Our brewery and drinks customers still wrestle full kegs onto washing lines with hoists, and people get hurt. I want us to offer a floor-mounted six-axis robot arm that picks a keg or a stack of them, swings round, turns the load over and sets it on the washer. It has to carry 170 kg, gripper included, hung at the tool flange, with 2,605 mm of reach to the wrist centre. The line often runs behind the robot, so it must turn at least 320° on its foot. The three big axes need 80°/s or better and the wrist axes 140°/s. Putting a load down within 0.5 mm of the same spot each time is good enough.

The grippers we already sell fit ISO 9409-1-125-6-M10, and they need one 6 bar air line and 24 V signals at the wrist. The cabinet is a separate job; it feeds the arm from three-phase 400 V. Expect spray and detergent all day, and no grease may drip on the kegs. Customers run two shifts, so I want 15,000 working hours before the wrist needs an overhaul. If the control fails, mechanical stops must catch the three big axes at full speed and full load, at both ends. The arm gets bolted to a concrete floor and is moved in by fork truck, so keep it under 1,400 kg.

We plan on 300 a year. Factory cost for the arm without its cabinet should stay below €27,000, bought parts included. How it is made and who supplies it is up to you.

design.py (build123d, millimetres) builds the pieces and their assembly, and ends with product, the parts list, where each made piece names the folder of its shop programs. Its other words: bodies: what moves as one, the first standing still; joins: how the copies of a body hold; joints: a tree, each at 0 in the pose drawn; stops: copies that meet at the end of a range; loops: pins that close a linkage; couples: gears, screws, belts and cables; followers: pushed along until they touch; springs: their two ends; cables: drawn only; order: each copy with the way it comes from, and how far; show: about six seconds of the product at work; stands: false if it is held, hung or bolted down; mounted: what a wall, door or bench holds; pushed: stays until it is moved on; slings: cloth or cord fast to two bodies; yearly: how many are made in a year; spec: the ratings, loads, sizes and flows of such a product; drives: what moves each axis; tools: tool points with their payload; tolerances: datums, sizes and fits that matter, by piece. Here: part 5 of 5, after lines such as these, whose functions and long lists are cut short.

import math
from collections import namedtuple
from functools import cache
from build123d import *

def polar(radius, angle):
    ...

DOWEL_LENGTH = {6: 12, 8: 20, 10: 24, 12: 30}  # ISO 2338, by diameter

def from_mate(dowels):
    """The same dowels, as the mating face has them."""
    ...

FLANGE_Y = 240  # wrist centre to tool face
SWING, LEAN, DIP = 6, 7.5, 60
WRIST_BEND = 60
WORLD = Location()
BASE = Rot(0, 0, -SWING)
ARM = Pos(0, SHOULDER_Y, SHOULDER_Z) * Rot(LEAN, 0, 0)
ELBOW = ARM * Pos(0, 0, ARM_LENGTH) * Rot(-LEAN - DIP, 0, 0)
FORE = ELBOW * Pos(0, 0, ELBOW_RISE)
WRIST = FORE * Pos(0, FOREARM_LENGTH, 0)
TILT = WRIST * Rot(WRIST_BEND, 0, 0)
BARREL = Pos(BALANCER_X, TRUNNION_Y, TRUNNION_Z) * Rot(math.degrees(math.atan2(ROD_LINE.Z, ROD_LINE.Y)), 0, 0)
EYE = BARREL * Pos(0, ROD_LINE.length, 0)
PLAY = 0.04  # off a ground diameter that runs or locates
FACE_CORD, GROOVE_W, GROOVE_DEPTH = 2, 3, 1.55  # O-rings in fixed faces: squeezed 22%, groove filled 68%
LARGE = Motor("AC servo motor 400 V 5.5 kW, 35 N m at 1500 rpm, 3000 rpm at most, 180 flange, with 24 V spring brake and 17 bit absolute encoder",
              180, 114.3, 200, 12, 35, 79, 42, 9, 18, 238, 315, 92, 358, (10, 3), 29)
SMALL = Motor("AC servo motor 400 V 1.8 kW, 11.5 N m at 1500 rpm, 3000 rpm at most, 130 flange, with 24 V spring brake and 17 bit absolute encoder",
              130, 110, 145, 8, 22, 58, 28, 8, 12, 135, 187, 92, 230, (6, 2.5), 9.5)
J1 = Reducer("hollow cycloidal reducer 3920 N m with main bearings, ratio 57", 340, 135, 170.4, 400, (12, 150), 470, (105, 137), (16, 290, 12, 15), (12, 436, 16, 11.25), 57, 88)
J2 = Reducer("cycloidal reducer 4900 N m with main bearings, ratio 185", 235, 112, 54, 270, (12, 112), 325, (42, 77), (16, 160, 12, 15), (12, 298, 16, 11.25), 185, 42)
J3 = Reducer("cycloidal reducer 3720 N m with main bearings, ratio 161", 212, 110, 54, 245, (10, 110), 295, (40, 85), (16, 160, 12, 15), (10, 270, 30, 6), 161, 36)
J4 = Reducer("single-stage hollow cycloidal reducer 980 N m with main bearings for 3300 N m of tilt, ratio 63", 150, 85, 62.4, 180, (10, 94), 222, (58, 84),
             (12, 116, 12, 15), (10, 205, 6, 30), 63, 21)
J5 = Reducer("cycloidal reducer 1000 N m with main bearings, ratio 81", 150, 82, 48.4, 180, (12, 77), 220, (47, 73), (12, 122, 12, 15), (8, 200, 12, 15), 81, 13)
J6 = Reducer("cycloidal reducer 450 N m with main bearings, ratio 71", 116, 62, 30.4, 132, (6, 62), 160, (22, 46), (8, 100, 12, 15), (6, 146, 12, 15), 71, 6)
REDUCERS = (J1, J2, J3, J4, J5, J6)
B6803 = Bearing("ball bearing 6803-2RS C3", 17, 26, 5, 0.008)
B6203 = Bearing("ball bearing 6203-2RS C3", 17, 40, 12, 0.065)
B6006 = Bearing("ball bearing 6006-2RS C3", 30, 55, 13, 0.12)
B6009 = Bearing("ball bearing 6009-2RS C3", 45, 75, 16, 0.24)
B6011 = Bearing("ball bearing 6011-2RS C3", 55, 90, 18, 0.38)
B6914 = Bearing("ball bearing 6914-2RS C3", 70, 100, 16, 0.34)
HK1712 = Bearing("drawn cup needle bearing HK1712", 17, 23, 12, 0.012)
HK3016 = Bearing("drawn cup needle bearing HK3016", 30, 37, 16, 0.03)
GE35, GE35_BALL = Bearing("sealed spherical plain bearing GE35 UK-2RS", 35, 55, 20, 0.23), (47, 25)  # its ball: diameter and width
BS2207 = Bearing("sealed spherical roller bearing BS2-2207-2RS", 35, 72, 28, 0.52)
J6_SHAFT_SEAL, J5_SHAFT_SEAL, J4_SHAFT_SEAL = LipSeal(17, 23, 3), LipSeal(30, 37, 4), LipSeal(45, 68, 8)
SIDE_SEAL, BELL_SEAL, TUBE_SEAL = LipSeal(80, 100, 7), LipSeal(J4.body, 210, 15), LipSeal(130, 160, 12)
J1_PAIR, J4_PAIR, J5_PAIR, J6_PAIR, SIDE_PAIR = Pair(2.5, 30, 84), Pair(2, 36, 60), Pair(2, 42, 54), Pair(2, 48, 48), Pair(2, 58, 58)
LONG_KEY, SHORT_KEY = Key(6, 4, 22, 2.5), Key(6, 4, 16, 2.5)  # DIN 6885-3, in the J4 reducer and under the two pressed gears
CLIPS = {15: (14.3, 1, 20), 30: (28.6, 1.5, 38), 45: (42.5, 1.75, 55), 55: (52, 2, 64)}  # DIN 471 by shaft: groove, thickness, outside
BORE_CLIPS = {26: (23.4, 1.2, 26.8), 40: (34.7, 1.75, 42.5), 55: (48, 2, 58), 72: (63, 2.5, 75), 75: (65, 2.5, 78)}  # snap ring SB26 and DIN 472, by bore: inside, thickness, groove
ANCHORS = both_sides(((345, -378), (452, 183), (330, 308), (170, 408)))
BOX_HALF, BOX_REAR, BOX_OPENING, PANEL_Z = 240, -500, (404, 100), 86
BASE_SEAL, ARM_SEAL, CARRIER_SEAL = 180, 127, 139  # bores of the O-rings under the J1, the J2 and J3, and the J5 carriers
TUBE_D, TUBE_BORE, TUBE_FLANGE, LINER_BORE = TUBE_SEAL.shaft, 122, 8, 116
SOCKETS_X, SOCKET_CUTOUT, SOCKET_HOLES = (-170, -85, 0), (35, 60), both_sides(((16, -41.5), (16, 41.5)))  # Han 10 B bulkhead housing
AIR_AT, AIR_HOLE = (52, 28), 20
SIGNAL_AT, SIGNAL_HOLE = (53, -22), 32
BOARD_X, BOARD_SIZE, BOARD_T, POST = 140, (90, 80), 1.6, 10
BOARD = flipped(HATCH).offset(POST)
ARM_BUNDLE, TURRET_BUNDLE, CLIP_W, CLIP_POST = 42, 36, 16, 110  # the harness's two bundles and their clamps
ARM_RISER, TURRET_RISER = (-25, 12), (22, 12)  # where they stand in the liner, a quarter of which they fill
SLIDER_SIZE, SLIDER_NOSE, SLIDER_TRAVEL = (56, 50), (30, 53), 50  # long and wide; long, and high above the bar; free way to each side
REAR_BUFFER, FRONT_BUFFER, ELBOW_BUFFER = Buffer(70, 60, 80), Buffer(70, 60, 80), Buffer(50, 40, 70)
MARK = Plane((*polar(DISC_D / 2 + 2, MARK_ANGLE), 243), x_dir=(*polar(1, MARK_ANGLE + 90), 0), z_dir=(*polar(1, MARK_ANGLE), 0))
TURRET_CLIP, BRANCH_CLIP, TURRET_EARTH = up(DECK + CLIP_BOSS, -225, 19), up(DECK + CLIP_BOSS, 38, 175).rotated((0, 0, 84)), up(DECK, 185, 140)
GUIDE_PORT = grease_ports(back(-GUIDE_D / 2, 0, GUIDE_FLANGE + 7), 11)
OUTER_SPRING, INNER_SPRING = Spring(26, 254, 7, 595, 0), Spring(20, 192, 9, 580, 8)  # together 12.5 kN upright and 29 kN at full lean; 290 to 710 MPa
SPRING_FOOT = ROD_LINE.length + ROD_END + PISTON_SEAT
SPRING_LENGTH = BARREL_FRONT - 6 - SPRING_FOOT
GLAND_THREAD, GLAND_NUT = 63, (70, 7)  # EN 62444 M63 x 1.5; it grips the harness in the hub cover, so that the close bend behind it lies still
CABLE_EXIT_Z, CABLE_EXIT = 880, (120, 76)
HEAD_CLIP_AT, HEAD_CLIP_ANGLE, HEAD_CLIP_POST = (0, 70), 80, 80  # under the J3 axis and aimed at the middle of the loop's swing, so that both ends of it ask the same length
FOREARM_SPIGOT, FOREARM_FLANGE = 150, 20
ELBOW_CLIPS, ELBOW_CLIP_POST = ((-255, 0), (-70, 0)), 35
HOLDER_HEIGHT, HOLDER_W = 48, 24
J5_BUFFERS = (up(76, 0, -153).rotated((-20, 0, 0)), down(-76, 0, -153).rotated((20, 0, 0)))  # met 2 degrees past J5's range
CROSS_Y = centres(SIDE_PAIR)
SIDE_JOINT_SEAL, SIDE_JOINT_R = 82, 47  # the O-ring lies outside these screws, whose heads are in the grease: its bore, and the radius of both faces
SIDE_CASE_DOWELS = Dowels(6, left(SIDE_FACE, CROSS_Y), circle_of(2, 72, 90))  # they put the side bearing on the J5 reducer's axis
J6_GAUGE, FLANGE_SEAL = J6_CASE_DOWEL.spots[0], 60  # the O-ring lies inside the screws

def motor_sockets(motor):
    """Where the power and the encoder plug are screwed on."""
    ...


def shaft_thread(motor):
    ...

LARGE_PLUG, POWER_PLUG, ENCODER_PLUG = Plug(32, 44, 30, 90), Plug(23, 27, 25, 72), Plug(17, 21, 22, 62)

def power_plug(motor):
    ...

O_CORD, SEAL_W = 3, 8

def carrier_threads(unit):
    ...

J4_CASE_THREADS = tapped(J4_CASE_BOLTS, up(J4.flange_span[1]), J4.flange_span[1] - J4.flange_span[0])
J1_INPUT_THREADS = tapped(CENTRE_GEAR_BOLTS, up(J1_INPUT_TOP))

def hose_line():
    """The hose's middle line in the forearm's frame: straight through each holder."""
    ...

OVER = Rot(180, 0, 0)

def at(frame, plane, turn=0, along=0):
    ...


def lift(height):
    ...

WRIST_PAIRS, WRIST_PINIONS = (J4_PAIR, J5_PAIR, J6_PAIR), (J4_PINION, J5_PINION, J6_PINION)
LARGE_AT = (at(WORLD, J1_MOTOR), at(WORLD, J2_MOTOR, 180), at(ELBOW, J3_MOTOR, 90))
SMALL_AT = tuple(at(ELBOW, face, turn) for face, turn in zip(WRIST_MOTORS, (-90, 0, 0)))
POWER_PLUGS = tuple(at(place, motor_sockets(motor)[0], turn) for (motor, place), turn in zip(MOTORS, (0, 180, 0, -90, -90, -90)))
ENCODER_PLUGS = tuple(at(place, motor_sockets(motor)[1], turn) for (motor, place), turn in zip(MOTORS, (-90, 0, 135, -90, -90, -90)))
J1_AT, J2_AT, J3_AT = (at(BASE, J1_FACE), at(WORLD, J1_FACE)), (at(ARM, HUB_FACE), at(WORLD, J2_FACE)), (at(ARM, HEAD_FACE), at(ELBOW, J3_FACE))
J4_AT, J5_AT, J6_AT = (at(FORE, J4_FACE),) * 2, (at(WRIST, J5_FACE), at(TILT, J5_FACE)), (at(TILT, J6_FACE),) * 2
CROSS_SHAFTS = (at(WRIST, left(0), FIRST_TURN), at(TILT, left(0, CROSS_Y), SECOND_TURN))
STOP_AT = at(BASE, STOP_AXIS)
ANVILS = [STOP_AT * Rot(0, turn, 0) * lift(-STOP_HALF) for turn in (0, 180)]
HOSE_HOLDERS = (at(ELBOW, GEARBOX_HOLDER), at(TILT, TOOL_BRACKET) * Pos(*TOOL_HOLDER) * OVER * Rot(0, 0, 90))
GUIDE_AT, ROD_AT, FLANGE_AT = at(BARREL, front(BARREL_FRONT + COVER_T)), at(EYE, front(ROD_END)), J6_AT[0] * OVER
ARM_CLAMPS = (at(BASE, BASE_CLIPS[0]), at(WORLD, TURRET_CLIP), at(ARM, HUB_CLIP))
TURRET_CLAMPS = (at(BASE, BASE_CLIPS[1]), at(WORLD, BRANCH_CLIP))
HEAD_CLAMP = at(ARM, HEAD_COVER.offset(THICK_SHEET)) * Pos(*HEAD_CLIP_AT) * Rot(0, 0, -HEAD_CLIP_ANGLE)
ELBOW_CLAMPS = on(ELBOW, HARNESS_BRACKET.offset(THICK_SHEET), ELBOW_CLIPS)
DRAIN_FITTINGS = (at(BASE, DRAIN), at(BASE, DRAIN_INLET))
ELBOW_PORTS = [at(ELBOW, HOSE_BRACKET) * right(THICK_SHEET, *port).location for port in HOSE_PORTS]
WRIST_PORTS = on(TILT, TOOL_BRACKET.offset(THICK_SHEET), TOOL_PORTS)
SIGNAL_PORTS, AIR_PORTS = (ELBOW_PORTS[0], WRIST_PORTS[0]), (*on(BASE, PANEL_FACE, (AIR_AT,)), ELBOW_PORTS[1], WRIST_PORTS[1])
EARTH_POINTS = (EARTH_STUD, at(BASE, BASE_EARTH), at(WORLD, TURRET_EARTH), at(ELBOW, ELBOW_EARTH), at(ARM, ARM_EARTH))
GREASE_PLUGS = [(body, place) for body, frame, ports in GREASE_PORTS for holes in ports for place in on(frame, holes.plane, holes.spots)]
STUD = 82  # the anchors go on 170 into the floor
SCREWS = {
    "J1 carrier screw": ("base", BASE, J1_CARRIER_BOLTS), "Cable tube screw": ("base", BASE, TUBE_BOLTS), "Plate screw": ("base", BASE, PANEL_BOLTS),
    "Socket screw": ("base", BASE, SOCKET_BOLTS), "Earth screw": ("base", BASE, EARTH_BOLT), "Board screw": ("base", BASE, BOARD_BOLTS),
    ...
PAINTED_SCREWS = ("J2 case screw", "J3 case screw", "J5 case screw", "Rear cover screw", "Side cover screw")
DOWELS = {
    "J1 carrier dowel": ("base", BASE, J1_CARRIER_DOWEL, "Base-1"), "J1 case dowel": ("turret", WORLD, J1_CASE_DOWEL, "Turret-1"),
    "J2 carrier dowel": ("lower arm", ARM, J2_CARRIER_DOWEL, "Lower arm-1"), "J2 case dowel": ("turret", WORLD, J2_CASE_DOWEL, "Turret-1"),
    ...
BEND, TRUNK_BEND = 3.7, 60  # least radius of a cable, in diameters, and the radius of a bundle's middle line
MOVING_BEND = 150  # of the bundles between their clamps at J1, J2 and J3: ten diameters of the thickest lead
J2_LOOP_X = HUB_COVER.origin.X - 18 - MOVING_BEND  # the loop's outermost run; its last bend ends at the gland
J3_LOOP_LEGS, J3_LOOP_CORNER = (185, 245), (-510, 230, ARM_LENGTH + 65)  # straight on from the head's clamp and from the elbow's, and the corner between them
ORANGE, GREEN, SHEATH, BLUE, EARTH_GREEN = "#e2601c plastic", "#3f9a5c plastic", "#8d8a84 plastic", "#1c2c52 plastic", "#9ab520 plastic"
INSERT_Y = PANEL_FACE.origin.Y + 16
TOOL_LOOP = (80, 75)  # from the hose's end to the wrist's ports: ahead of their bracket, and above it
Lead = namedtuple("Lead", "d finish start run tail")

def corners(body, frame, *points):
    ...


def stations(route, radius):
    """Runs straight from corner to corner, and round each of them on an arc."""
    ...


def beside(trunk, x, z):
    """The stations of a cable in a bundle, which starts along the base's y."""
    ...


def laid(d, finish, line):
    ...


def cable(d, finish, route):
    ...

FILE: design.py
def contact(x, z, *depths):
    return corners("base", BASE, *((x, INSERT_Y + depth, PANEL_Z + z) for depth in depths))


def signal_pin(n):
    x, z = polar(10, 45 * n)
    return SIGNAL_AT[0] + x, SIGNAL_AT[1] + z


def in_bundle(lead, trunk, spot):
    """One length of cable from the connector plate, along its place in a bundle, to its far end."""
    line, radius = beside(trunk, *spot), BEND * lead.d
    (_, first, inward), (body, last, onward) = line[0], line[-1]
    head = stations([*contact(*lead.start, 0, 40), ("base", first - inward * 30), ("base", first)], radius)
    return laid(lead.d, lead.finish, head[:-1] + line + stations([(body, last), (body, last + onward * lead.run), *lead.tail], radius)[1:])


def packed(leads, bundle):
    """Places side by side round the inside of a bundle."""
    sizes = [lead.d for lead in leads]
    return [polar((bundle - 3 - max(sizes)) / 2, 360 * (sum(sizes[:k]) + d / 2) / sum(sizes)) for k, d in enumerate(sizes)]


def to_plug(axis, place, plug, straight, points):
    body, frame = ("turret", WORLD) if axis < 3 else ("forearm", ELBOW)
    return corners(body, frame, *points) + corners(body, place, (plug.length + straight, 0, plug.rise), (plug.length, 0, plug.rise))


def power_lead(axis, run, straight, *points):
    d, plug, z = (15, LARGE_PLUG, 12) if axis < 4 else (10, POWER_PLUG, -12)
    return Lead(d, ORANGE if axis < 3 else SHEATH, (SOCKETS_X[axis % 3], z), run, to_plug(axis, POWER_PLUGS[axis - 1], plug, straight, points))


def encoder_lead(axis, run, straight, *points):
    return Lead(7, GREEN if axis < 3 else SHEATH, signal_pin(axis), run, to_plug(axis, ENCODER_PLUGS[axis - 1], ENCODER_PLUG, straight, points))


def lug_end(n, body, *before):
    return corners(body, EARTH_POINTS[n - 1], *before, (38, 0, 4), (18, 0, 4))


def port_end(body, port, *heights):
    return corners(body, port, *((0, 0, z) for z in heights))


def service_lead(n, d, start):
    """Over the gearbox to the hose's bracket."""
    return Lead(d, SHEATH, start, 360 + 14 * n, corners("forearm", ELBOW, (226 + 14 * n, 70, 280)) + port_end("forearm", ELBOW_PORTS[n], -75, -18))


def tool_line(n, d, finish):
    """From the elbow's bracket through the ribbed hose. Past the hose's second holder it is fixed to the tilt housing, so nothing pulls on its port."""
    aside, (ahead, above) = 12 * n - 6, TOOL_LOOP
    inside = corners("forearm", FORE, *(hose_line() @ (k / 20) + Vector(aside, 0, 0) for k in range(1, 20)))
    out = through("tilt", HOSE_HOLDERS[1] * Pos(0, -aside, 0), HOLDER_HEIGHT, 0, -ahead) + corners("tilt", WRIST_PORTS[n], (0, ahead, above))
    return cable(d, finish, port_end("forearm", ELBOW_PORTS[n], 26, 40) + inside + out + port_end("tilt", WRIST_PORTS[n], above, 26))


def through_j1(clamps, riser):
    """From a bundle's clamp in the base, up the liner, to its clamp on the turret."""
    low, high = (clamp.position.Z + side * CLIP_POST for clamp, side in zip(clamps, (-1, 1)))
    return stations([*through("base", clamps[0], CLIP_POST, -10, 0, 30), *corners("base", WORLD, (*riser, low)), *corners("turret", WORLD, (*riser, high)),
                     *through("turret", clamps[1], CLIP_POST, 0)], MOVING_BEND)


def led_on(trunk, *route, radius=TRUNK_BEND):
    return trunk + stations([trunk[-1][:2], *route], radius)[1:]


def gripped(body, trunk):
    """The trunk's last straight lies in a gland, and turns with that body."""
    return [*trunk[:-2], *((body, point, heading) for _, point, heading in trunk[-2:])]


def through(body, clamp, post, *along):
    return corners(body, clamp, *((x, 0, post) for x in along))


# Each bundle is clamped on both sides of every joint that it crosses. It twists in J1 and J2, and swings in a loop beside J3.
# The leads are robot cable, good for 360 degrees of twist a metre; between J1's clamps they get 230.
TURRET_TRUNK = led_on(through_j1(TURRET_CLAMPS, TURRET_RISER), *corners("turret", TURRET_CLAMPS[1], (75, 0, CLIP_POST), (75, -115, CLIP_POST)))

TO_HUB = gripped("lower arm", led_on(through_j1(ARM_CLAMPS, ARM_RISER), *through("turret", ARM_CLAMPS[1], CLIP_POST, J2_LOOP_X - TURRET_CLIP.origin.X),
                                     *corners("turret", ARM, (J2_LOOP_X, 0, 0), (-335, 0, 0)), radius=MOVING_BEND))
TO_HEAD = led_on(TO_HUB, *through("lower arm", ARM_CLAMPS[2], CLIP_POST, -69, 0, 130),
                 *corners("lower arm", ARM, (-345, 0, CABLE_EXIT_Z - 75), (-485, 0, CABLE_EXIT_Z + 60)), *through("lower arm", HEAD_CLAMP, HEAD_CLIP_POST, -30, 0))
TO_ELBOW = led_on(TO_HEAD, *through("lower arm", HEAD_CLAMP, HEAD_CLIP_POST, J3_LOOP_LEGS[0]), *corners("forearm", ARM, J3_LOOP_CORNER),
                  *through("forearm", ELBOW_CLAMPS[0], ELBOW_CLIP_POST, -J3_LOOP_LEGS[1], 0), radius=MOVING_BEND)
ARM_TRUNK = led_on(TO_ELBOW, *through("forearm", ELBOW_CLAMPS[1], ELBOW_CLIP_POST, 0, 20))
TURRET_LEADS = (
    power_lead(1, 140, 56), encoder_lead(1, 110, 40), power_lead(2, 100, 75, (300, 495, 490)), encoder_lead(2, 150, 40),
    Lead(5, EARTH_GREEN, (SOCKETS_X[2], -26), 65, lug_end(3, "turret")))
ARM_EARTH_LEAD = Lead(5, EARTH_GREEN, (SOCKETS_X[0], -26), 40, lug_end(5, "lower arm", (42, 0, 50)))
ARM_LEADS = (
    power_lead(4, 68, 55, (-142, 74, 410), (-142, 78, 204)), encoder_lead(4, 80, 70, (-142, 38, 400), (-142, 38, 206)),
    power_lead(5, 150, 50, (157, 73, 420)), encoder_lead(5, 120, 90, (143, 58, 384)),
    power_lead(6, 200, 70, (160, 93, 400)), encoder_lead(6, 320, 70, (178, 45, 240)), encoder_lead(3, 335, 34, (245, 95, 210)),
    service_lead(0, 8, signal_pin(7)), service_lead(1, 10, AIR_AT), Lead(5, EARTH_GREEN, (SOCKETS_X[0], 26), 110, lug_end(4, "forearm")), ARM_EARTH_LEAD)

# The cabinet (left out) holds the six servo drives, the brake outputs and the stop circuit, whose contactors cut the drives and drop the brakes.
# Rails: motors 3 x 400 V from their drives, J1 to J3 21 A (52 A for 3 s), J4 to J6 6.6 A (17 A for 3 s); brakes 24 V, 1.2 A and 0.7 A each, one output an axis;
#   encoders 5 V, 0.15 A each, from their drives, and 3.6 V from the battery board while the cabinet is off; tool 24 V, 2 A; air 6 bar.
# The base sockets, each coded differently, serve J3 and J6, J1 and J4, and J2 and J5. Each holds three modules of 1 x 70 A and 4 x 16 A: the 70 A contacts take
#   the large motor's phases, six of the others in pairs (32 A) the wrist motor's, and four the two brakes. The earth wires go to its frame.
# The round signal socket takes the six encoders (4 poles each), the tool's 12, and the battery's wires, which join the encoder leads there.
# Every lead is one length from its module to its plug: 4 x 6 or 4 x 1.5 mm2 with a brake pair. The modules clip out, so the harness is drawn in from the top.
# Plate, base, turret, lower arm and elbow housing each have an earth wire and a screw of their own.
CABLES = [
    in_bundle(power_lead(3, 340, 40, (197, 60, 260)), ARM_TRUNK, (0, 0)),
    *(in_bundle(lead, TO_HUB if lead is ARM_EARTH_LEAD else ARM_TRUNK, spot) for lead, spot in zip(ARM_LEADS, packed(ARM_LEADS, ARM_BUNDLE))),
    *(in_bundle(lead, TURRET_TRUNK, spot) for lead, spot in zip(TURRET_LEADS, packed(TURRET_LEADS, TURRET_BUNDLE))),
    cable(4, "black rubber", corners("base", BASE, *((BOARD_X - 38, BOARD.origin.Y + y, PANEL_Z) for y in (2, 40))) + contact(*signal_pin(0), 30, 0)),
    cable(5, EARTH_GREEN, contact(SOCKETS_X[1], 26, 0, 35) + lug_end(1, "base", (38, 0, 42))),
    cable(5, EARTH_GREEN, contact(SOCKETS_X[2], 26, 0, 40) + lug_end(2, "base")),
    tool_line(0, 8, "black rubber"), tool_line(1, 10, BLUE),
    cable(8, "clear", port_end("base", DRAIN_FITTINGS[0], 20, 55) + port_end("base", DRAIN_FITTINGS[1], 70, 20)),  # J1's grease drain
    laid(ARM_BUNDLE, SHEATH, ARM_TRUNK), laid(TURRET_BUNDLE, SHEATH, TURRET_TRUNK),  # the fabric sleeves round the two bundles
]


# ---------------------------------------------------------------- the product

def each(name, *numbers):
    return [f"{name}-{n}" for n in numbers or (1,)]


def one(*names):
    return [f"{name}-1" for name in names]


def screw_set(name):
    return each(name, *range(1, len(SCREWS[name][2].spots) + 1))


def dowel_set(name):
    return each(name, *range(1, len(DOWELS[name][2].spots) + 1))


def way(frame, x=0, y=0, z=0):
    return list((frame * Pos(x, y, z)).position - frame.position)


def motor_fixed(axis):
    kind, n = ("Large", axis) if axis < 4 else ("Wrist", axis - 3)
    return [f"{kind} motor {part}-{n}" for part in ("housing", "stator", "brake", "encoder")] + each(f"{kind} motor bearing", 2 * n - 1, 2 * n)


def rotor(axis):
    return f"Large motor rotor-{axis}" if axis < 4 else f"Wrist motor rotor-{axis - 3}"


def plugs(*axes):
    return [f"Large power plug-{axis}" if axis < 4 else f"Power plug-{axis - 3}" for axis in axes] + each("Encoder plug", *axes)


def motor_seal(axis):
    return f"Large pilot O-ring-{axis}" if axis < 4 else f"Wrist pilot O-ring-{axis - 3}"


def earthing(n):
    return [f"Earth lock washer-{n}", f"Earth lug-{n}"]


def rings(name, n):
    return [f"{name} bearing inner ring-{n}", f"{name} bearing outer ring-{n}"]


YELLOW, GREY, BLACK, AMBER = "#f5b400 paint", "#474d5a paint", "#141518 paint", "#d89a1c plastic"
IRON, LIGHT, GEAR_STEEL, SHAFT_STEEL, PLATE = "ductile iron", "aluminium A356", "case-hardening steel 16MnCr5", "alloy steel 42CrMo4", "mild steel S235"
SPRINGS = ("Inner spring", "Outer spring")
MADE = {
    "Base": (IRON, GREY), "Turret": (IRON, YELLOW), "Lower arm": (IRON, YELLOW), "Barrel": (IRON, YELLOW), "Elbow housing": (LIGHT, YELLOW), "Forearm": (LIGHT, YELLOW),
    "Wrist body": (LIGHT, YELLOW), "Tilt housing": (LIGHT, YELLOW), "Side case": (LIGHT, YELLOW), "Wrist cap": ("aluminium 6061-T6", YELLOW),
    **{name: (GEAR_STEEL, "steel") for name in ("Centre gear", "J1 pinion", "J4 pinion", "J5 pinion", "J6 pinion", "J4 gear", "J5 gear", "J6 gear", "Side gear", "Large mitre gear", "Small mitre gear")},
    **{name: (SHAFT_STEEL, "steel") for name in ("J4 shaft", "J5 shaft", "J6 shaft", "Cross shaft")}, "Pull rod": (SHAFT_STEEL, "chrome"),
    "Trunnion pin": (GEAR_STEEL, "blackened steel"), "Crank pin": (GEAR_STEEL, "blackened steel"), "Tool flange": (SHAFT_STEEL, "blackened steel"),
    "Rod eye": ("steel C45", "blackened steel"), "Rod guide": ("steel C45", YELLOW), "Rod bush": ("phosphor bronze", "bronze"), "Bearing cartridge": ("aluminium 7075-T6", "aluminium"),
    "Front cover": ("structural steel S355", YELLOW), "Spring plate": ("structural steel S355", "steel"), "Cable tube": ("structural steel S355", "steel"),
    **{name: ("spring steel", "blackened steel") for name in SPRINGS}, "Zero post": (PLATE, "blackened steel"), "Zero plate": (PLATE, "blackened steel"),
    **{name: (PLATE, YELLOW) for name in ("Rear cover", "Hub cover", "Head cover", "Side cover")}, "Connector plate": (PLATE, GREY),
    "Hose bracket": (PLATE, "zinc steel"), "Tool bracket": (PLATE, "zinc steel"), "Plate gasket": ("rubber NBR", "black rubber"), "Battery board": ("FR4", "green plastic"),
    "Battery cover": (PLATE, GREY), "Battery gasket": ("rubber NBR", "black rubber"), "Side gasket": ("rubber NBR", "black rubber"),
    **{name: (SHAFT_STEEL, "steel") for name in ("J5 stub shaft", "J6 stub shaft", "J6 coupling", "Seal sleeve")},
    **{name: (SHAFT_STEEL, "blackened steel") for name in ("Stop dog", "Stop slider")}, "Harness bracket": (PLATE, "zinc steel"),
    "Stop bar": (SHAFT_STEEL, "blackened steel"), "Stop anvil": ("steel C45", "blackened steel"), "Crush tube": (PLATE, "blackened steel"),
    "Tube liner": ("acetal (POM)", "black plastic"), "J5 coupling": (SHAFT_STEEL, "steel"), "Bearing spacer": ("steel C45", "steel"),
}


def threads(*patterns):
    return [{"male": False, "d": h.d, "pitch": h.pitch, "from": list(h.plane.from_local_coords(spot)), "to": list(h.plane.from_local_coords((*spot, -h.thread)))}
            for h in patterns for spot in h.spots]


def thread(male, d, pitch, length, plane=Plane.XY):
    return [{"male": male, "d": d, "pitch": pitch, "from": list(plane.origin), "to": list(plane.offset(length).origin)}]


def bought(name, material, finish, grams, **more):
    return {"bought": name, "material": material, "finish": finish, "grams": round(grams, 1), **more}


def dowel_piece(pins):
    d, length = pins.d, DOWEL_LENGTH[pins.d]
    if pins.diamond:
        return bought(f"diamond locating pin {d} x {length}, shank m6, head {d - PLAY:.2f}", "bearing steel 100Cr6", "steel", d * d * length / 205)
    return {"bought": f"ISO2338 {d}x{length}"}


def motor_pieces(kind, motor):
    power, signal = motor_sockets(motor)
    parts = {"housing": ("aluminium", BLACK, 0.17, []), "stator": ("copper", "copper", 0.42, []), "bearing": ("steel", "steel", 0.01, []),
             "brake": ("steel", BLACK, 0.14, thread(True, power_plug(motor).thread, 1, 10, power)), "encoder": ("aluminium", BLACK, 0.02, thread(True, ENCODER_PLUG.thread, 1, 10, signal)),
             "rotor": ("steel", "steel", 0.23, threads(shaft_thread(motor)))}
    return {f"{kind} motor {part}": bought(motor.name, material, finish, 1000 * motor.kg * share, threads=cut) for part, (material, finish, share, cut) in parts.items()}


def reducer_pieces(axis, unit):
    grams, shaft = 1000 * unit.kg, unit.body if unit is J4 else unit.carrier
    return {f"{axis} reducer carrier": bought(unit.name, "steel", "steel", 0.6 * grams, threads=[] if unit in (J4, J5) else threads(carrier_threads(unit))),
            f"{axis} reducer case": bought(unit.name, "steel", "steel" if unit is J1 else YELLOW, 0.36 * grams, threads=threads(J4_CASE_THREADS) if unit is J4 else []),
            f"{axis} reducer input": bought(unit.name, "steel", "steel", 0.04 * grams, threads=threads(J1_INPUT_THREADS) if unit is J1 else []),
            f"{axis} lip seal": bought("radial lip seal {} x {} x {}".format(*BELL_SEAL) if unit is J4 else f"reducer maker's lip seal for a {shaft} carrier", "rubber NBR", "black rubber", shaft / 2),
            f"{axis} O-ring": bought(f"O-ring {unit.body - 5} x {O_CORD}", "rubber NBR", "black rubber", unit.body / 40)}


def bearing_pieces(name, bearing):
    return {f"{name} bearing {part} ring": bought(bearing.name, "bearing steel 100Cr6", "steel", 1000 * bearing.kg * share) for part, share in (("inner", 0.3), ("outer", 0.7))}


BOUGHT = {
    **{name: {"bought": f"ISO4762 M{bolts.size}x{bolts.length}", "finish": YELLOW if name in PAINTED_SCREWS else "blackened steel"} for name, (_, _, bolts) in SCREWS.items()},
    **{name: dowel_piece(pins) for name, (_, _, pins, _) in DOWELS.items()},
    **motor_pieces("Large", LARGE), **motor_pieces("Wrist", SMALL),
    **{name: piece for k, unit in enumerate(REDUCERS, 1) for name, piece in reducer_pieces(f"J{k}", unit).items()},
    **bearing_pieces("Forearm", B6009), **bearing_pieces("Cartridge", B6006), **bearing_pieces("Cross", B6203), **bearing_pieces("Side", B6914),
    **bearing_pieces("Pinion", B6011), **bearing_pieces("J5 rear", B6006), **bearing_pieces("J6 rear", B6203), **bearing_pieces("Stub", B6803),
    **bearing_pieces("Trunnion", GE35), **bearing_pieces("Eye", BS2207),
    **{name: bought(b.name, "bearing steel 100Cr6", "steel", 1000 * b.kg) for name, b in (("J5 shaft bearing", HK3016), ("J6 shaft bearing", HK1712))},
    **{f"Circlip {d}": bought(f"circlip DIN 471 {d} x {CLIPS[d][1]}", "spring steel", "blackened steel", round(d * d / 280, 1), flexible=True) for d in CLIPS},
    **{name: bought(f"washer DIN 440 M{d}", "steel", "zinc steel", grams) for name, d, grams in (("End washer", 6, 5), ("Pinion washer", 8, 13), ("J1 pinion washer", 12, 43))},
    **{name: bought(f"parallel key DIN 6885-3 {key.width} x {key.height} x {key.length}", "steel C45", "steel", math.prod(key[:3]) / 135) for name, key in (("Long key", LONG_KEY), ("Short key", SHORT_KEY))},
    "Anchor stud": {"bought": f"ROD M20x{STUD}"}, "Anchor washer": {"bought": "ISO7089 M20"}, "Anchor nut": {"bought": "ISO4032 M20"},
    "Rod nut": {"bought": "ISO4035 M24x2"}, "Clamp nut": {"bought": "ISO4032 M8"}, "Forearm washer": {"bought": "ISO7089 M10"},
    **{f"{name} O-ring": bought(f"O-ring {bore:.0f} x {FACE_CORD}", "rubber NBR", "black rubber", bore / 80) for name, bore in (
        ("Tube", TUBE_D), ("Base", BASE_SEAL), ("Carrier", CARRIER_SEAL), ("Arm", ARM_SEAL), ("Large pilot", LARGE.pilot), ("Wrist pilot", SMALL.pilot), ("Forearm", FOREARM_SPIGOT),
        ("Side case", SIDE_JOINT_SEAL), ("Cap", J5.body), ("Flange", FLANGE_SEAL))},
    **{f"{name} circlip": bought(f"circlip DIN 472 {d} x {BORE_CLIPS[d][1]}", "spring steel", "blackened steel", grams, flexible=True)
       for name, d, grams in (("Bore", 40, 5), ("Large bore", 55, 8), ("Eye", 72, 18), ("Forearm", 75, 19))},
    "J4 case washer": {"bought": "ISO7089 M10"},
    "Bore snap ring": bought("snap ring SB26", "spring steel", "blackened steel", 1, flexible=True), "Snap ring": bought("snap ring SW17", "spring steel", "blackened steel", 0.8, flexible=True),
    "Large shim": bought("shim rings DIN 988 30 x 42", "spring steel", "steel", 8), "Small shim": bought("shim rings DIN 988 15 x 21", "spring steel", "steel", 2),
    **{name: bought("radial lip seal {} x {} x {}".format(*seal), "rubber NBR", "black rubber", grams)
       for name, seal, grams in (("J4 shaft seal", J4_SHAFT_SEAL, 25), ("J5 shaft seal", J5_SHAFT_SEAL, 3), ("J6 shaft seal", J6_SHAFT_SEAL, 1.3), ("Side lip seal", SIDE_SEAL, 32),
                                 ("Tube lip seal", TUBE_SEAL, 120))},
    "Round buffer": bought("rubber buffer 30 x 10 with M6 stud", "rubber NBR", "black rubber", 22, threads=thread(True, 6, 1, -10)),
    "Drain fitting": bought("push-in fitting M8 x 1 for 8 mm grease hose", "brass", "brass", 18, threads=thread(True, 8, 1, -7)),
    "Grease nipple": bought("grease nipple DIN 71412 A M8 x 1", "steel", "zinc steel", 4, threads=thread(True, 8, 1, -5.5)),
    "Plug washer": bought("copper washer DIN 7603 A 16 x 20", "copper", "copper", 1.5),
    "Exit grommet": bought("rubber grommet strip 20 x 3", "rubber NBR", "black rubber", 24),
    "Rod wiper": bought("rod wiper seal 45 x 55 x 7", "rubber NBR", "black rubber", 8),
    "Cable gland": bought("split cable gland M63 x 1.5 with strain relief, for 34 to 45", "PA6", "black plastic", 90, threads=thread(True, GLAND_THREAD, 1.5, -18)),
    "Gland nut": bought("split lock nut M63 x 1.5", "PA6", "black plastic", 12, threads=thread(False, GLAND_THREAD, 1.5, GLAND_NUT[1])),
    **{f"{name} buffer": bought("polyurethane buffer on a steel plate {} x {} x {}".format(*size), "steel", finish, grams)  # only its lowest 4 mm are steel
       for name, size, finish, grams in (("Rear", REAR_BUFFER, AMBER, 510), ("Front", FRONT_BUFFER, AMBER, 510), ("Elbow", ELBOW_BUFFER, AMBER, 210))},
    "Filler plug": bought("screw plug DIN 908 M16 x 1.5", "steel", YELLOW, 24, threads=thread(True, 16, 1.5, -12)),
    "Grease plug": bought("taper plug DIN 906 M8 x 1, coated with sealant", "steel", "zinc steel", 2, threads=thread(True, 8, 1, -8)),
    "Eye bolt": bought("eye bolt DIN 580 M8", "steel", YELLOW, 55, threads=thread(True, 8, 1.25, -13)),
    "Base socket": bought("Han 10 B modular connector 690 V 70 A with coding pins, bulkhead housing and hood", "aluminium", "#3c4048 paint", 420),
    "Board spacer": bought("hexagon spacer M3 x 10", "brass", "brass", 1.5, threads=thread(False, 3, 0.5, POST)),
    "Signal socket": bought("keyed bulkhead connector 41 pole 24 V 5 A", "aluminium", "#3c4048 paint", 60, threads=thread(True, SIGNAL_HOLE, 1.5, -18)),
    "Signal socket nut": bought("lock nut M32 x 1.5", "brass", "nickel", 11, threads=thread(False, SIGNAL_HOLE, 1.5, 4)),
    "Large power plug": bought("M40 angled motor plug 630 V 70 A, keyed, with brake pins", "zinc", "#2c2e33 paint", 420, threads=thread(False, LARGE_PLUG.thread, 1, 10)),
    "Power plug": bought("M23 angled motor plug 630 V 30 A, keyed, with brake pins", "zinc", "nickel", 130, threads=thread(False, POWER_PLUG.thread, 1, 10)),
    "Encoder plug": bought("M17 angled encoder plug, keyed", "zinc", "nickel", 70, threads=thread(False, ENCODER_PLUG.thread, 1, 10)),
    "Air fitting": bought("bulkhead push-in fitting for 10 mm air hose", "brass", "brass", 55, threads=thread(True, AIR_HOLE, 1.5, -18)),
    "Tool socket": bought("bulkhead connector 12 pole 24 V 2 A", "brass", "nickel", 60, threads=thread(True, AIR_HOLE, 1.5, -18)),
    "Fitting nut": bought("lock nut M20 x 1.5", "brass", "nickel", 7, threads=thread(False, AIR_HOLE, 1.5, 4)),
    "Ribbed hose": bought("ribbed protective hose, nominal width 56", "TPU", "#12161f plastic", 650, flexible=True),
    "Earth lug": bought("ring cable lug M5 for 6 mm2", "copper", "nickel", 2), "Earth nut": {"bought": "ISO4032 M5"},
    "Earth lock washer": bought("toothed lock washer DIN 6798 A 5.3", "spring steel", "zinc steel", 0.3),
    **{f"{name} cable clamp": bought(f"cushioned cable clamp {bore} on a post with M8 stud", "steel", "blackened steel", 70 + post, threads=thread(True, 8, 1.25, -12))
       for name, bore, post in (("J1", TURRET_BUNDLE, CLIP_POST), ("Arm", ARM_BUNDLE, CLIP_POST), ("Head", ARM_BUNDLE, HEAD_CLIP_POST), ("Elbow", ARM_BUNDLE, ELBOW_CLIP_POST))},
    "Hose holder": bought("hinged hose clip 76 with M8 stud", "PA6", "black plastic", 50, threads=thread(True, 8, 1.25, -12)),
}

BODIES = {
    "base": ["Base-1"],
    "stop slider": ["Stop slider-1"],
    "turret": [*one("Turret", "J1 reducer case", "J1 lip seal", "J1 O-ring", "Tube lip seal", "Zero plate", "Stop dog", "Pinion bearing outer ring", "J2 reducer case", "J2 lip seal", "J2 O-ring",
                    "Rear buffer", "Front buffer"),
               *(copy for name in ("Filler plug", "Plug washer", "Trunnion pin", "Trunnion bearing inner ring", "Large pilot O-ring") for copy in each(name, 1, 2)),
               *motor_fixed(1), *motor_fixed(2), *plugs(1, 2), "J1 cable clamp-2", "Arm cable clamp-2", *earthing(3)],
    "J1 input": one("J1 reducer input", "Centre gear"),
    "J1 rotor": [rotor(1), *one("J1 pinion", "J1 pinion washer", "Pinion bearing inner ring", "Circlip 55")],
    "J2 rotor": [rotor(2), "J2 reducer input-1"],
    "lower arm": [*one("Lower arm", "J2 reducer carrier", "J3 reducer carrier", "Hub cover", "Head cover", "Cable gland", "Gland nut", "Exit grommet", "Crank pin", "Head cable clamp", "Clamp nut"),
                  *each("Arm O-ring", 1, 2), *each("Elbow buffer", 1, 2), "Eye bearing inner ring-1", "Arm cable clamp-3", *earthing(5)],
    "barrel": [*one("Barrel", "Rear cover", "Front cover", "Rod guide", "Rod bush", "Rod wiper", "Grease nipple", *SPRINGS), *each("Trunnion bearing outer ring", 1, 2), *each("Eye bolt", 1, 2)],
    "rod": one("Pull rod", "Spring plate", "Rod eye", "Rod nut", "Eye bearing outer ring", "Eye circlip"),
    "forearm": [*one("Elbow housing", "Forearm", "J3 reducer case", "J3 lip seal", "J3 O-ring", "J4 reducer carrier", "J4 lip seal", "Ribbed hose", "Hose bracket", "Harness bracket", "Tool socket"),
                *(copy for axis in (3, 4, 5, 6) for copy in motor_fixed(axis)), *plugs(3, 4, 5, 6), *one("Forearm bearing outer ring", "Forearm circlip", "Hose holder"), *each("J4 shaft seal", 1, 2),
                *each("Forearm washer", *range(1, 13)), *each("Fitting nut", 2, 4), "Air fitting-2", *each("Elbow cable clamp", 1, 2), *each("Clamp nut", 2, 3), "Forearm O-ring-1",
                *map(motor_seal, (3, 4, 5, 6)), *earthing(4)],
    "J3 rotor": [rotor(3), "J3 reducer input-1"],
    **{f"J{axis} rotor": [rotor(axis), f"J{axis} pinion-1", f"Pinion washer-{axis - 3}"] for axis in (4, 5, 6)},
    "J4 shaft": one("J4 shaft", "J4 gear", "J4 reducer input", "J5 shaft bearing", "J5 shaft seal", "J5 rear bearing outer ring", "Large bore circlip", "Long key", "Short key",
                    "Forearm bearing inner ring", "Circlip 45"),
    "wrist": [*one("Wrist body", "J4 reducer case", "J4 O-ring", "Bearing cartridge", "J5 reducer carrier", "Side bearing inner ring", "Seal sleeve", "Bore circlip", "Carrier O-ring"),
              *each("J4 case washer", *range(1, 7)), *each("Cartridge bearing outer ring", 1, 2), *each("Cross bearing outer ring", 1, 2), *each("Round buffer", 1, 2)],
    "J5 shaft": [*one("J5 shaft", "J5 coupling", "J5 stub shaft", "J5 gear", "Large mitre gear", "Large shim", "J5 rear bearing inner ring", "J6 rear bearing outer ring", "Stub bearing outer ring",
                      "J6 shaft seal", "Bore snap ring"), *each("Cartridge bearing inner ring", 1, 2), *each("J6 shaft bearing", 1, 2), *each("Circlip 30", 1, 2), "Bore circlip-3", "Short key-2"],
    "J5 input": ["J5 reducer input-1", "Large mitre gear-2", "Large shim-2", "Circlip 30-3"],
    "J6 shaft": [*one("J6 shaft", "J6 stub shaft", "J6 coupling", "J6 gear", "Small mitre gear", "Small shim", "J6 rear bearing inner ring", "Stub bearing inner ring"),
                 *each("Snap ring", 1, 2), *each("End washer", 1, 2)],
    **{f"{name} cross shaft": [f"Cross shaft-{n}", f"Side gear-{n}", f"Small mitre gear-{n + 1}", f"Small shim-{n + 1}", f"Circlip 15-{n}", f"End washer-{n + 2}", f"Bearing spacer-{n}",
                               *each("Cross bearing inner ring", 2 * n - 1, 2 * n)] for n, name in ((1, "first"), (2, "second"))},
    "tilt": [*one("Tilt housing", "Side case", "Side cover", "Wrist cap", "J5 reducer case", "J5 lip seal", "J5 O-ring", "J6 reducer case", "J6 lip seal", "J6 O-ring",
                  "Side bearing outer ring", "Side lip seal", "Tool bracket", "Side gasket", "Side case O-ring", "Cap O-ring"), *each("Cross bearing outer ring", 3, 4),
             *each("Fitting nut", 3, 5), "Air fitting-3", "Tool socket-2", "Bore circlip-2", "Hose holder-2", "Clamp nut-4"],
    "J6 input": ["J6 reducer input-1", "Small mitre gear-4", "Small shim-4", "Circlip 15-3"],
    "flange": one("Tool flange", "J6 reducer carrier", "Flange O-ring"),
}
for set_name, (set_body, *_) in (*SCREWS.items(), *DOWELS.items()):
    BODIES[set_body] += screw_set(set_name) if set_name in SCREWS else dowel_set(set_name)
for plug_number, (plug_body, _) in enumerate(GREASE_PLUGS, 1):
    BODIES[plug_body] += each("Grease plug", plug_number)

PRESSED = [*((f"{axis} lip seal-1", f"{axis} reducer case-1") for axis in ("J1", "J2", "J3", "J5", "J6")), ("J4 lip seal-1", "Forearm-1"), ("Tube lip seal-1", "Turret-1"),
           ("Rod bush-1", "Rod guide-1"), ("Rod wiper-1", "Rod guide-1"), ("Seal sleeve-1", "Wrist body-1"), ("Side lip seal-1", "Side case-1"),
           *((copy, "J4 shaft-1") for copy in one("J4 gear", "J5 shaft bearing", "J5 shaft seal")), *((copy, "J5 shaft-1") for copy in one("J5 gear", "J6 shaft bearing", "J6 shaft seal")),
           ("J6 shaft bearing-2", "J5 stub shaft-1"), *((copy, host) for name, (*_, host) in DOWELS.items() for copy in dowel_set(name)),
           *(pair for name, *seats in (("Side", "Wrist body", "Side case"), ("Stub", "J6 stub shaft", "J5 stub shaft")) for pair in zip(rings(name, 1), one(*seats))),
           *((f"{name} bearing inner ring-1", f"{shaft}-1") for name, shaft in (("Pinion", "J1 pinion"), ("Forearm", "J4 shaft"), ("J5 rear", "J5 shaft"), ("J6 rear", "J6 shaft"))),
           ("Eye bearing outer ring-1", "Rod eye-1"),
           *(pair for n in (1, 2) for pair in (
               (f"Trunnion bearing outer ring-{n}", "Barrel-1"), (f"J4 shaft seal-{n}", "Forearm-1"), *zip(rings("Cartridge", n), ("J5 stub shaft-1", "Bearing cartridge-1")),
               *((copy, f"Cross shaft-{n}") for copy in each("Cross bearing inner ring", 2 * n - 1, 2 * n))))]
GLUED = [("Exit grommet-1", "Lower arm-1"), ("J5 rear bearing outer ring-1", "J4 gear-1"), ("J6 rear bearing outer ring-1", "J5 gear-1"),
         *((f"Crush tube-{n}", f"Stop anvil-{n}") for n in (1, 2))]


def put(what, frame=WORLD, **move):
    """One step of assembly; the move leads from the piece's place out, in the frame given."""
    step = {"put": [what] if isinstance(what, str) else what}
    if move:
        out = Vector(*way(frame, **move))
        step.update({"from": list(out.normalized()), "travel": out.length})
    return step


def thread_in(what, frame, *moves):
    return {"put": [what], "path": [way(frame, *move) for move in moves]}


def drive_in(name, sunk=0):
    _, frame, bolts = SCREWS[name]
    return put(screw_set(name), at(frame, bolts.plane), z=bolts.length + sunk + 5)


def reach_in(name, copies, travel):
    """Screws or washers of a flange, which come in from the side before they go along their axis."""
    _, frame, bolts = SCREWS[name]
    return [thread_in(f"{copies}-{n}", at(frame, bolts.plane), (0, 0, travel), (*spot, 0)) for n, spot in enumerate(bolts.spots, 1)]


def dowel_in(name):
    _, frame, pins, _ = DOWELS[name]
    return put(dowel_set(name), at(frame, pins.plane), z=DOWEL_LENGTH[pins.d])


def plug_ports(*bodies):
    return [put(f"Grease plug-{n}", place, z=15) for n, (body, place) in enumerate(GREASE_PLUGS, 1) if body in bodies]


def slide_on(y, *parts):
    """One after the other, along the forearm's axis."""
    return [put(part, FORE, y=y) for part in parts]


def group(name, *steps):
    return {"group": name, "steps": list(steps)}


def reducer_group(axis, place, *more):
    seal = [] if axis == "J4" else [put(f"{axis} lip seal-1", place, z=-25)]
    return group(f"{axis} reducer", put(one(*(f"{axis} reducer {part}" for part in ("carrier", "case", "input")))), *seal,
                 put(f"{axis} O-ring-1", place, z=-50 if axis == "J5" else 40), *more)


def motor_steps(axis, place):
    parts, seal = [*motor_fixed(axis), rotor(axis)], put(motor_seal(axis), place, z=10)
    if axis in (2, 3):
        return [seal, put(parts, place, z=90), drive_in(f"J{axis} motor screw"), drive_in(f"J{axis} input screw")]
    pinion, washer = ("@J1 pinion", "J1 pinion washer-1") if axis == 1 else (f"J{axis} pinion-1", f"Pinion washer-{axis - 3}")
    return [group(f"J{axis} motor", put(parts), put(pinion, place, z=-80), put(washer, place, z=-10), drive_in(f"J{axis} pinion screw")),
            seal, put(f"@J{axis} motor", place, z=170), drive_in(f"J{axis} motor screw")]


def earth_steps(n):
    return [put(copy, EARTH_POINTS[n - 1], z=15) for copy in earthing(n)]


def cross_shaft_steps(n):
    shaft = CROSS_SHAFTS[n - 1]
    return [put(f"Cross shaft-{n}"), *(put(part, shaft, z=85) for part in (rings("Cross", 2 * n - 1), f"Bearing spacer-{n}", rings("Cross", 2 * n)))]


# Until the turret is bolted on from below, the base stands on an open frame, lifted there by its fork pockets.
ORDER = [
    put("Base-1"), dowel_in("J1 carrier dowel"), put("Tube O-ring-1", z=150), put("Base O-ring-1", z=150), put("Cable tube-1", z=150), drive_in("Cable tube screw"),
    put("Tube liner-1", z=250),
    put(one("Arm cable clamp", "J1 cable clamp"), z=-15), *earth_steps(2), drive_in("Base earth screw"),
    *(put(f"Drain fitting-{n}", place, z=15) for n, place in enumerate(DRAIN_FITTINGS, 1)), *plug_ports("base"),
    *(group(f"anvil {n}", put(f"Stop anvil-{n}"), put(f"Crush tube-{n}", anvil, z=15)) for n, anvil in enumerate(ANVILS, 1)),
    group("J1 stop", put("Stop bar-1"), put("Stop slider-1", BASE, x=220), *(put(f"@anvil {n}", anvil, z=-110) for n, anvil in enumerate(ANVILS, 1))),
    put("@J1 stop", z=100), drive_in("Anvil screw"),
    group("connector plate", put("Connector plate-1"), put(each("Base socket", 1, 2, 3), BASE, y=-30), drive_in("Socket screw"), drive_in("Earth screw"),
          *earth_steps(1), put("Earth nut-1", BASE, y=15), put("Air fitting-1", BASE, y=-25), put("Fitting nut-1", BASE, y=20),
          put("Signal socket-1", BASE, y=-25), put("Signal socket nut-1", BASE, y=20)),
    group("battery", put("Battery cover-1"), put(each("Board spacer", 1, 2, 3, 4), BASE, y=10), drive_in("Spacer screw"), put("Battery board-1", BASE, y=20), drive_in("Board screw")),
    put("Plate gasket-1", BASE, y=-20), put("@connector plate", BASE, y=-50), drive_in("Plate screw"),
    put("Battery gasket-1", BASE, y=-20), put("@battery", BASE, y=-50), drive_in("Battery cover screw"),
    reducer_group("J1", J1_AT[1], put("Centre gear-1", z=20), drive_in("Centre gear screw")),
    group("turret", put("Turret-1"), dowel_in("J1 case dowel"), dowel_in("J2 case dowel"), put("Stop dog-1", z=-65), drive_in("Stop dog screw"),
          put("Tube lip seal-1", z=-100), put("@J1 reducer", z=-80), drive_in("J1 case screw")),
    put("@turret", z=250), drive_in("J1 carrier screw"),
    *(put(each(name, *range(1, len(ANCHORS) + 1)), z=60) for name in ("Anchor stud", "Anchor washer", "Anchor nut")),
    *earth_steps(3), drive_in("Turret earth screw"), put("Arm cable clamp-2", z=520), thread_in("J1 cable clamp-2", WORLD, (0, 0, 15), (320, 0, 0)),
    group("J1 pinion", put("J1 pinion-1"), put(rings("Pinion", 1), z=95), put("Circlip 55-1", z=75)),
    *motor_steps(1, LARGE_AT[0]), put(each("Plug washer", 1, 2), z=20), put(each("Filler plug", 1, 2), z=20),
    put(one("Rear buffer", "Front buffer"), z=20), drive_in("Rear buffer screw", REAR_BUFFER.height), drive_in("Front buffer screw", FRONT_BUFFER.height), *plug_ports("turret"),
    reducer_group("J2", J2_AT[1]), put("@J2 reducer", x=-140), drive_in("J2 case screw"), *motor_steps(2, LARGE_AT[1]),
    group("lower arm", put("Lower arm-1"), dowel_in("J2 carrier dowel"), dowel_in("J3 carrier dowel"), put(each("Arm O-ring", 1, 2), x=50), put("Exit grommet-1", x=-30),
          *(put(f"Elbow buffer-{n}", x=60) for n in (1, 2)), *(drive_in(f"{name} buffer screw", ELBOW_BUFFER.height) for name in ("Lower", "Upper"))),
    put("@lower arm", x=-120), drive_in("J2 carrier screw"), *plug_ports("lower arm"), *earth_steps(5), drive_in("Arm earth screw"), put("Arm cable clamp-3", x=-15),
    group("rod", put("Pull rod-1"), put("Spring plate-1", BARREL, y=-20), drive_in("Rod screw")),
    group("guide", put("Rod guide-1"), put("Rod bush-1", BARREL, y=95), put("Rod wiper-1", BARREL, y=15), put("Grease nipple-1", at(GUIDE_AT, GUIDE_PORT.plane), z=10)),
    group("eye", put("Rod eye-1"), put(rings("Eye", 1), x=45), put("Eye circlip-1", x=20)),
    group("balancer", put("Barrel-1"), put(rings("Trunnion", 1), x=30), put(rings("Trunnion", 2), x=-30), put(each("Eye bolt", 1, 2), BARREL, z=20), put("@rod", BARREL, y=540),
          *(put(spring, BARREL, y=650) for spring in one(*SPRINGS)),
          put("Front cover-1", BARREL, y=200), drive_in("Front cover screw"),  # a press closes the last 140 mm against 12.5 kN
          put("@guide", BARREL, y=290), drive_in("Guide screw"), put("Rod nut-1", BARREL, y=50), put("@eye", BARREL, y=40),
          put("Rear cover-1", BARREL, y=-10), drive_in("Rear cover screw")),
    put("@balancer", BARREL, y=-700), put("Trunnion pin-1", x=80), put("Trunnion pin-2", x=-80),
    drive_in("Right trunnion screw"), drive_in("Left trunnion screw"),
    put("Crank pin-1", x=-115), drive_in("Crank pin screw"),  # with the arm upright, and a jack on the spring plate in place of the rear cover
    reducer_group("J3", J3_AT[1]),
    group("elbow", put("Elbow housing-1"), dowel_in("J3 case dowel"), dowel_in("Forearm dowel"), *plug_ports("forearm")[:-1],
          put("@J3 reducer", x=-70), drive_in("J3 case screw"), *motor_steps(3, LARGE_AT[2])),
    put("@elbow", x=100), drive_in("J3 carrier screw"),
    group("J6 shaft", put("J6 shaft-1"), *slide_on(-45, rings("J6 rear", 1))),
    group("J5 shaft", put("J5 shaft-1"), *slide_on(20, "J6 shaft bearing-1"), *slide_on(-45, "J6 shaft seal-1", "Circlip 30-1", rings("J5 rear", 1)), put("Short key-2", x=10)),
    group("shafts", put("J4 shaft-1"), *slide_on(20, "J5 shaft bearing-1"), *slide_on(-55, "J5 shaft seal-1", "Circlip 45-1", rings("Forearm", 1)), put("Short key-1", x=10),
          *slide_on(-35, "Forearm circlip-1", "J4 gear-1"), *slide_on(-700, "@J5 shaft"), *slide_on(-30, "Large bore circlip-1", "J5 gear-1"),
          *slide_on(-750, "@J6 shaft"), *slide_on(-30, "Bore circlip-3", "J6 gear-1", "End washer-1"), drive_in("J6 gear screw")),
    reducer_group("J4", J4_AT[1]),
    group("forearm", put("Forearm-1"), dowel_in("J4 carrier dowel"), plug_ports("forearm")[-1], *slide_on(-45, "J4 shaft seal-1"), *slide_on(-670, "@shafts"),
          *slide_on(125, "J4 shaft seal-2", "J4 lip seal-1"),
          thread_in("Long key-1", FORE, (10, 0, 0), (0, 90, 0)), *slide_on(110, "@J4 reducer"), drive_in("J4 carrier screw"), *slide_on(75, "J6 coupling-1", "J5 coupling-1")),
    put("Forearm O-ring-1", FORE, y=10), put("@forearm", FORE, y=130), *reach_in("Forearm screw", "Forearm washer", 15), *reach_in("Forearm screw", "Forearm screw", 50),
    group("cartridge", put("Bearing cartridge-1"), put(rings("Cartridge", 1), FORE, y=-20), put(rings("Cartridge", 2), FORE, y=20)),
    group("J6 stub", put("J6 stub shaft-1"), *slide_on(-50, "Snap ring-2", rings("Stub", 1), "Snap ring-1")),
    group("stub shafts", put("J5 stub shaft-1"), *slide_on(180, "@cartridge"), *slide_on(35, "J6 shaft bearing-2", "Large shim-1", "Large mitre gear-1", "Circlip 30-2"),
          *slide_on(-290, "@J6 stub"), *slide_on(-75, "Bore snap ring-1"), *slide_on(30, "Small shim-1", "Small mitre gear-1", "End washer-2"), drive_in("J6 mitre screw")),
    group("first cross shaft", *cross_shaft_steps(1)),
    group("second cross shaft", *cross_shaft_steps(2), put("Small shim-3", x=35)),
    reducer_group("J6", J6_AT[1], *(put(copy, TILT, y=-30) for copy in ("Small shim-4", "Small mitre gear-4", "Circlip 15-3"))),
    group("tool flange", put("Tool flange-1"), dowel_in("J6 carrier dowel"), put("Flange O-ring-1", TILT, y=-15)),
    group("tilt housing", put("Tilt housing-1"), *map(dowel_in, ("J5 case dowel", "J6 case dowel", "Side case dowel", "Side case pin")), put("@second cross shaft", x=-95), put("Bore circlip-2", x=-30),
          thread_in("Small mitre gear-3", TILT, (27, 0, 0), (0, 90, 0)), thread_in("Circlip 15-2", TILT, (19, 0, 0), (0, 90, 0)),
          put("@J6 reducer", TILT, y=50), drive_in("J6 case screw"), put("@tool flange", TILT, y=20), drive_in("Flange screw")),

    group("side case", put("Side case-1"), put(rings("Side", 1), x=30), put("Side lip seal-1", x=15), put("Side case O-ring-1", x=25)),
    reducer_group("J5", J5_AT[1], *(put(copy, x=-35) for copy in ("Large shim-2", "Large mitre gear-2", "Circlip 30-3"))),
    group("wrist", put("Wrist body-1"), dowel_in("J4 case dowel"), dowel_in("J5 carrier dowel"), put("Seal sleeve-1", x=-40), put("@first cross shaft", x=-95), put("Bore circlip-1", x=-30),
          *(put(copy, x=110) for copy in ("Small shim-2", "Small mitre gear-2", "Circlip 15-1")), put("Carrier O-ring-1", x=15), *slide_on(-270, "@stub shafts"), drive_in("Cartridge screw"),
          put("@tilt housing", TILT, y=200), put("@J5 reducer", x=90), drive_in("J5 carrier screw"), put("Cap O-ring-1", x=25), put("Wrist cap-1", x=20), drive_in("J5 case screw"),
          put("@side case", x=-60), drive_in("Side case screw"), put("Side gear-1", x=-70), put("Side gear-2", x=-70),
          put(each("End washer", 3, 4), x=-20), drive_in("First side gear screw"), drive_in("Second side gear screw"),
          put("Side gasket-1", x=-10), put("Side cover-1", x=-10), drive_in("Side cover screw"),
          *(put(f"Round buffer-{n}", at(WRIST, face), z=15) for n, face in enumerate(J5_BUFFERS, 1)), *plug_ports("wrist", "tilt", "flange")),
    *slide_on(80, "@wrist"), *reach_in("J4 case screw", "J4 case washer", 45), *reach_in("J4 case screw", "J4 case screw", 65),
    *(step for axis in (4, 5, 6) for step in motor_steps(axis, SMALL_AT[axis - 4])),
    *(put(plug, places[axis - 1], z=11) for axis in (1, 2, 3, 5, 6) for plug, places in zip(plugs(axis), (POWER_PLUGS, ENCODER_PLUGS))),
    *(thread_in(plug, places[3], (0, 0, 25), (-200, 0, 0)) for plug, places in zip(plugs(4), (POWER_PLUGS, ENCODER_PLUGS))),
    group("hub cover", put("Hub cover-1"), put("Cable gland-1", x=25), put("Gland nut-1", x=-20)), put("@hub cover", x=-40), drive_in("Hub cover screw"),
    group("head cover", put("Head cover-1"), put("Head cable clamp-1", x=-15), put("Clamp nut-1", x=10)), put("@head cover", x=-70), drive_in("Head cover screw"),
    group("harness bracket", put("Harness bracket-1"), put(each("Elbow cable clamp", 1, 2), ELBOW, z=15), put(each("Clamp nut", 2, 3), ELBOW, z=-10)),
    put("@harness bracket", ELBOW, z=20), drive_in("Harness bracket screw"),
    put("Hose bracket-1", x=20), drive_in("Hose bracket screw"), put(["Tool socket-1", "Air fitting-2"], ELBOW, y=25), put(each("Fitting nut", 2, 4), ELBOW, y=-20),
    put("Tool bracket-1", TILT, z=20), drive_in("Tool bracket screw"), put(["Tool socket-2", "Air fitting-3"], TILT, z=25), put(each("Fitting nut", 3, 5), TILT, z=-20),
    put("Hose holder-1", x=20), put("Hose holder-2", TILT, z=-20), put("Clamp nut-4", TILT, z=15), {"put": ["Ribbed hose-1"], "in_place": "threaded"},
    *earth_steps(4), drive_in("Elbow earth screw"),
    put("Zero plate-1", MARK.location, z=8), drive_in("Zero plate screw"), put("Zero post-1", z=20), drive_in("Zero post screw"),
]


def hinge(name, parent, child, frame, axis, span=None):
    joint = {"name": name, "type": "hinge", "on": parent, "moves": child, "at": list(frame.position), "axis": way(frame, **{axis: 1})}
    return {**joint, "range": list(span)} if span else joint


def runner(name, parent, frame, axis):
    return hinge(name, parent, name, frame, axis)


def geared(follower, driver, ratio, *between):
    return {"follows": follower, "drive": driver, "ratio": ratio, "between": list(between)}


def reduced(follower, axis, unit, output):
    return {**geared(follower, axis, unit.ratio, f"{axis} reducer input-1", f"{axis} reducer {output}-1"), "unit": True}


def drive(axis, rated, peak, speed):
    coupled = {"with": f"J{axis - 1}"} if axis > 4 else {}  # the J6 motor turns with J4 as well as with J5
    return {"joint": f"J{axis}", "by": [motor_fixed(axis)[1], rotor(axis)], "rated": rated, "peak": peak, "speed": speed, "brake": True, **coupled}


PIN_POSITION = 0.02  # the diameter of its zone


def pin_holes(pins):
    """The bands of the holes for a pair of pins, which are reamed in one set-up with their spigot or its bore."""
    return {"features": [{"at": list(pins.plane.from_local_coords((*spot, -pins.d / 2))), "d": pins.d, "size": "H7", "position": PIN_POSITION} for spot in pins.spots]}


def spring_ends(name, spring):
    rear, nose = ((BARREL * Pos(0, SPRING_FOOT + y, 0)).position for y in (spring.step, SPRING_LENGTH - spring.step))
    return {"copy": name, "from": ["rod", list(rear)], "to": ["barrel", list(nose)]}


product = {
    "name": "Six-axis industrial robot arm, 170 kg, with spring balancer",
    "yearly": 300,
    "pieces": {**{name: {"folder": name.lower().replace(" ", "_"), "material": material, "finish": finish} for name, (material, finish) in MADE.items()}, **BOUGHT},
    "bodies": BODIES,
    "joins": [*([*pair, "press"] for pair in PRESSED), *([clip, "Ribbed hose-1", "clamp"] for clip in each("Hose holder", 1, 2)),
              *([*pair, "glue"] for pair in GLUED), ["Tube liner-1", "Cable tube-1", "rests"]],
    # From the upright pose: J1 +-180, J2 40 back and 80 forward, J3 80 down and 95 up, J4 +-200, J5 +-120, J6 +-360
    "joints": [
        hinge("J1", "base", "turret", WORLD, "z", (-180 - SWING, 180 - SWING)),
        hinge("J2", "turret", "lower arm", ARM, "x", (-80 - LEAN, 40 - LEAN)),
        hinge("J3", "lower arm", "forearm", ELBOW, "x", (LEAN + DIP - 80, LEAN + DIP + 95)),
        hinge("J4", "forearm", "wrist", WRIST, "y", (-200, 200)),
        hinge("J5", "wrist", "tilt", WRIST, "x", (-120 - WRIST_BEND, 120 - WRIST_BEND)),
        hinge("J6", "tilt", "flange", TILT, "y", (-360, 360)),
        {"name": "stop slider", "type": "slide", "on": "base", "moves": "stop slider", "at": list(STOP_AT.position), "axis": way(STOP_AT, z=1), "range": [-SLIDER_TRAVEL, SLIDER_TRAVEL]},
        runner("barrel", "turret", BARREL, "x"),
        {"name": "rod", "type": "slide", "on": "barrel", "moves": "rod", "at": list(GUIDE_AT.position), "axis": way(BARREL, y=1)},
        runner("J1 input", "turret", WORLD, "z"), runner("J1 rotor", "turret", LARGE_AT[0], "z"), runner("J2 rotor", "turret", LARGE_AT[1], "z"),
        runner("J3 rotor", "forearm", LARGE_AT[2], "z"), *(runner(f"J{axis} rotor", "forearm", SMALL_AT[axis - 4] * OVER, "z") for axis in (4, 5, 6)),
        # The J5 and J6 shafts run in the J4 shaft and the wrist, and the first cross shaft in the wrist; each is listed on the body that its spur mate turns on
        runner("J4 shaft", "forearm", FORE, "y"), runner("J5 shaft", "forearm", FORE, "y"), runner("J6 shaft", "forearm", FORE, "y"),
        runner("J5 input", "wrist", WRIST, "x"), runner("first cross shaft", "tilt", WRIST, "x"),
        runner("second cross shaft", "tilt", TILT * Pos(0, CROSS_Y, 0), "x"), runner("J6 input", "tilt", TILT, "y"),
    ],
    "stops": [{"joint": "stop slider", "at": side * SLIDER_TRAVEL, "between": ["Stop slider-1", f"Crush tube-{n}"]} for n, side in ((1, -1), (2, 1))],
    "followers": [{"joint": "stop slider", "between": ["Stop slider-1", "Stop dog-1"], "pushed": True}],
    "slings": [["Ribbed hose-1", "forearm", "tilt"]],
    "loops": [{"between": ["rod", "lower arm"], "at": list(EYE.position), "axis": [1, 0, 0]}],
    "springs": [spring_ends("Inner spring-1", INNER_SPRING), spring_ends("Outer spring-1", OUTER_SPRING)],
    # The wrist is a differential: the J5 and J6 shafts also turn once for each turn of J4, and the J6 shaft once for each turn of J5.
    # The controller adds these turns at the motors; each couple gives only the main ratio
    "couples": [
        reduced("J1 input", "J1", J1, "carrier"), geared("J1 rotor", "J1 input", -J1_PAIR.wheel / J1_PAIR.pinion, "J1 pinion-1", "Centre gear-1"),
        reduced("J2 rotor", "J2", J2, "carrier"), reduced("J3 rotor", "J3", J3, "carrier"),
        reduced("J4 shaft", "J4", J4, "case"),
        reduced("J5 input", "J5", J5, "case"), geared("J5 shaft", "J5 input", 1, *each("Large mitre gear", 1, 2)),
        reduced("J6 input", "J6", J6, "carrier"), geared("second cross shaft", "J6 input", 1, *each("Small mitre gear", 3, 4)),
        geared("first cross shaft", "second cross shaft", -1, *each("Side gear", 1, 2)), geared("J6 shaft", "first cross shaft", -1, *each("Small mitre gear", 1, 2)),
        *(geared(f"J{axis} rotor", f"J{axis} shaft", -pair.wheel / pair.pinion, f"J{axis} pinion-1", f"J{axis} gear-1") for axis, pair in enumerate(WRIST_PAIRS, 4)),
    ],
    # Large motors give 35 N m (87 peak), wrist motors 11.5 N m (28 peak). Each rating is the lower of 78% of that through the gearing, and the reducer's own.
    # Of the 8.5 kN m that weight and payload ask of J2 at full stretch, the balancer carries 5.3. It leaves the drive 4.1 at most, at half lean.
    "drives": [drive(1, 3900, 9800, 110), drive(2, 4900, 12000, 95), drive(3, 3700, 9000, 110), drive(4, 940, 2250, 170), drive(5, 930, 2250, 165), drive(6, 450, 1000, 250)],
    "tools": [{"on": "Tool flange-1", "at": list((TILT * Pos(0, FLANGE_Y, 0)).position), "payload_kg": 170}],
    "cables": CABLES,
    "order": ORDER,
    "tolerances": {"Tilt housing": pin_holes(SIDE_CASE_DOWELS), "Side case": pin_holes(from_mate(SIDE_CASE_DOWELS))},
    "show": [{"move": {"J1": 35, "J2": -42, "J3": 62, "J5": -20}, "seconds": 1.4},
             {"move": {"J1": 35, "J2": -12, "J3": 75, "J5": -63}, "seconds": 0.9},
             {"move": {"J1": -65, "J2": -12, "J3": 95, "J4": 90, "J5": -30, "J6": 90}, "seconds": 1.6},
             {"move": {"J1": -65, "J2": -45, "J3": 70, "J4": 180, "J5": -95, "J6": 0}, "seconds": 1.3},
             {"move": {"J1": 0, "J2": 0, "J3": 0, "J4": 0, "J5": 0, "J6": 0}, "seconds": 1.7}],
    "stands": False,
    "mounted": ["Base-1", *each("Anchor stud", *range(1, len(ANCHORS) + 1))],
    "spec": {"grams": 1100000, "volts": 400, "mates": [["Tool flange-1", "PCD 125"]],
             "loads": [{"on": "Tool flange-1", "newtons": 1670, "way": [0, 0, -1], "at": list((TILT * Pos(0, FLANGE_Y, 0)).position)}],
             # One air line runs from the base to the wrist; its hoses are among the cables, so only its three bulkhead fittings are listed
             "flows": [{"of": "air", "bar": 6, "in": list((port * lift(20)).position), "out": list((port * lift(-12)).position), "bore": 6} for port in AIR_PORTS]},
}
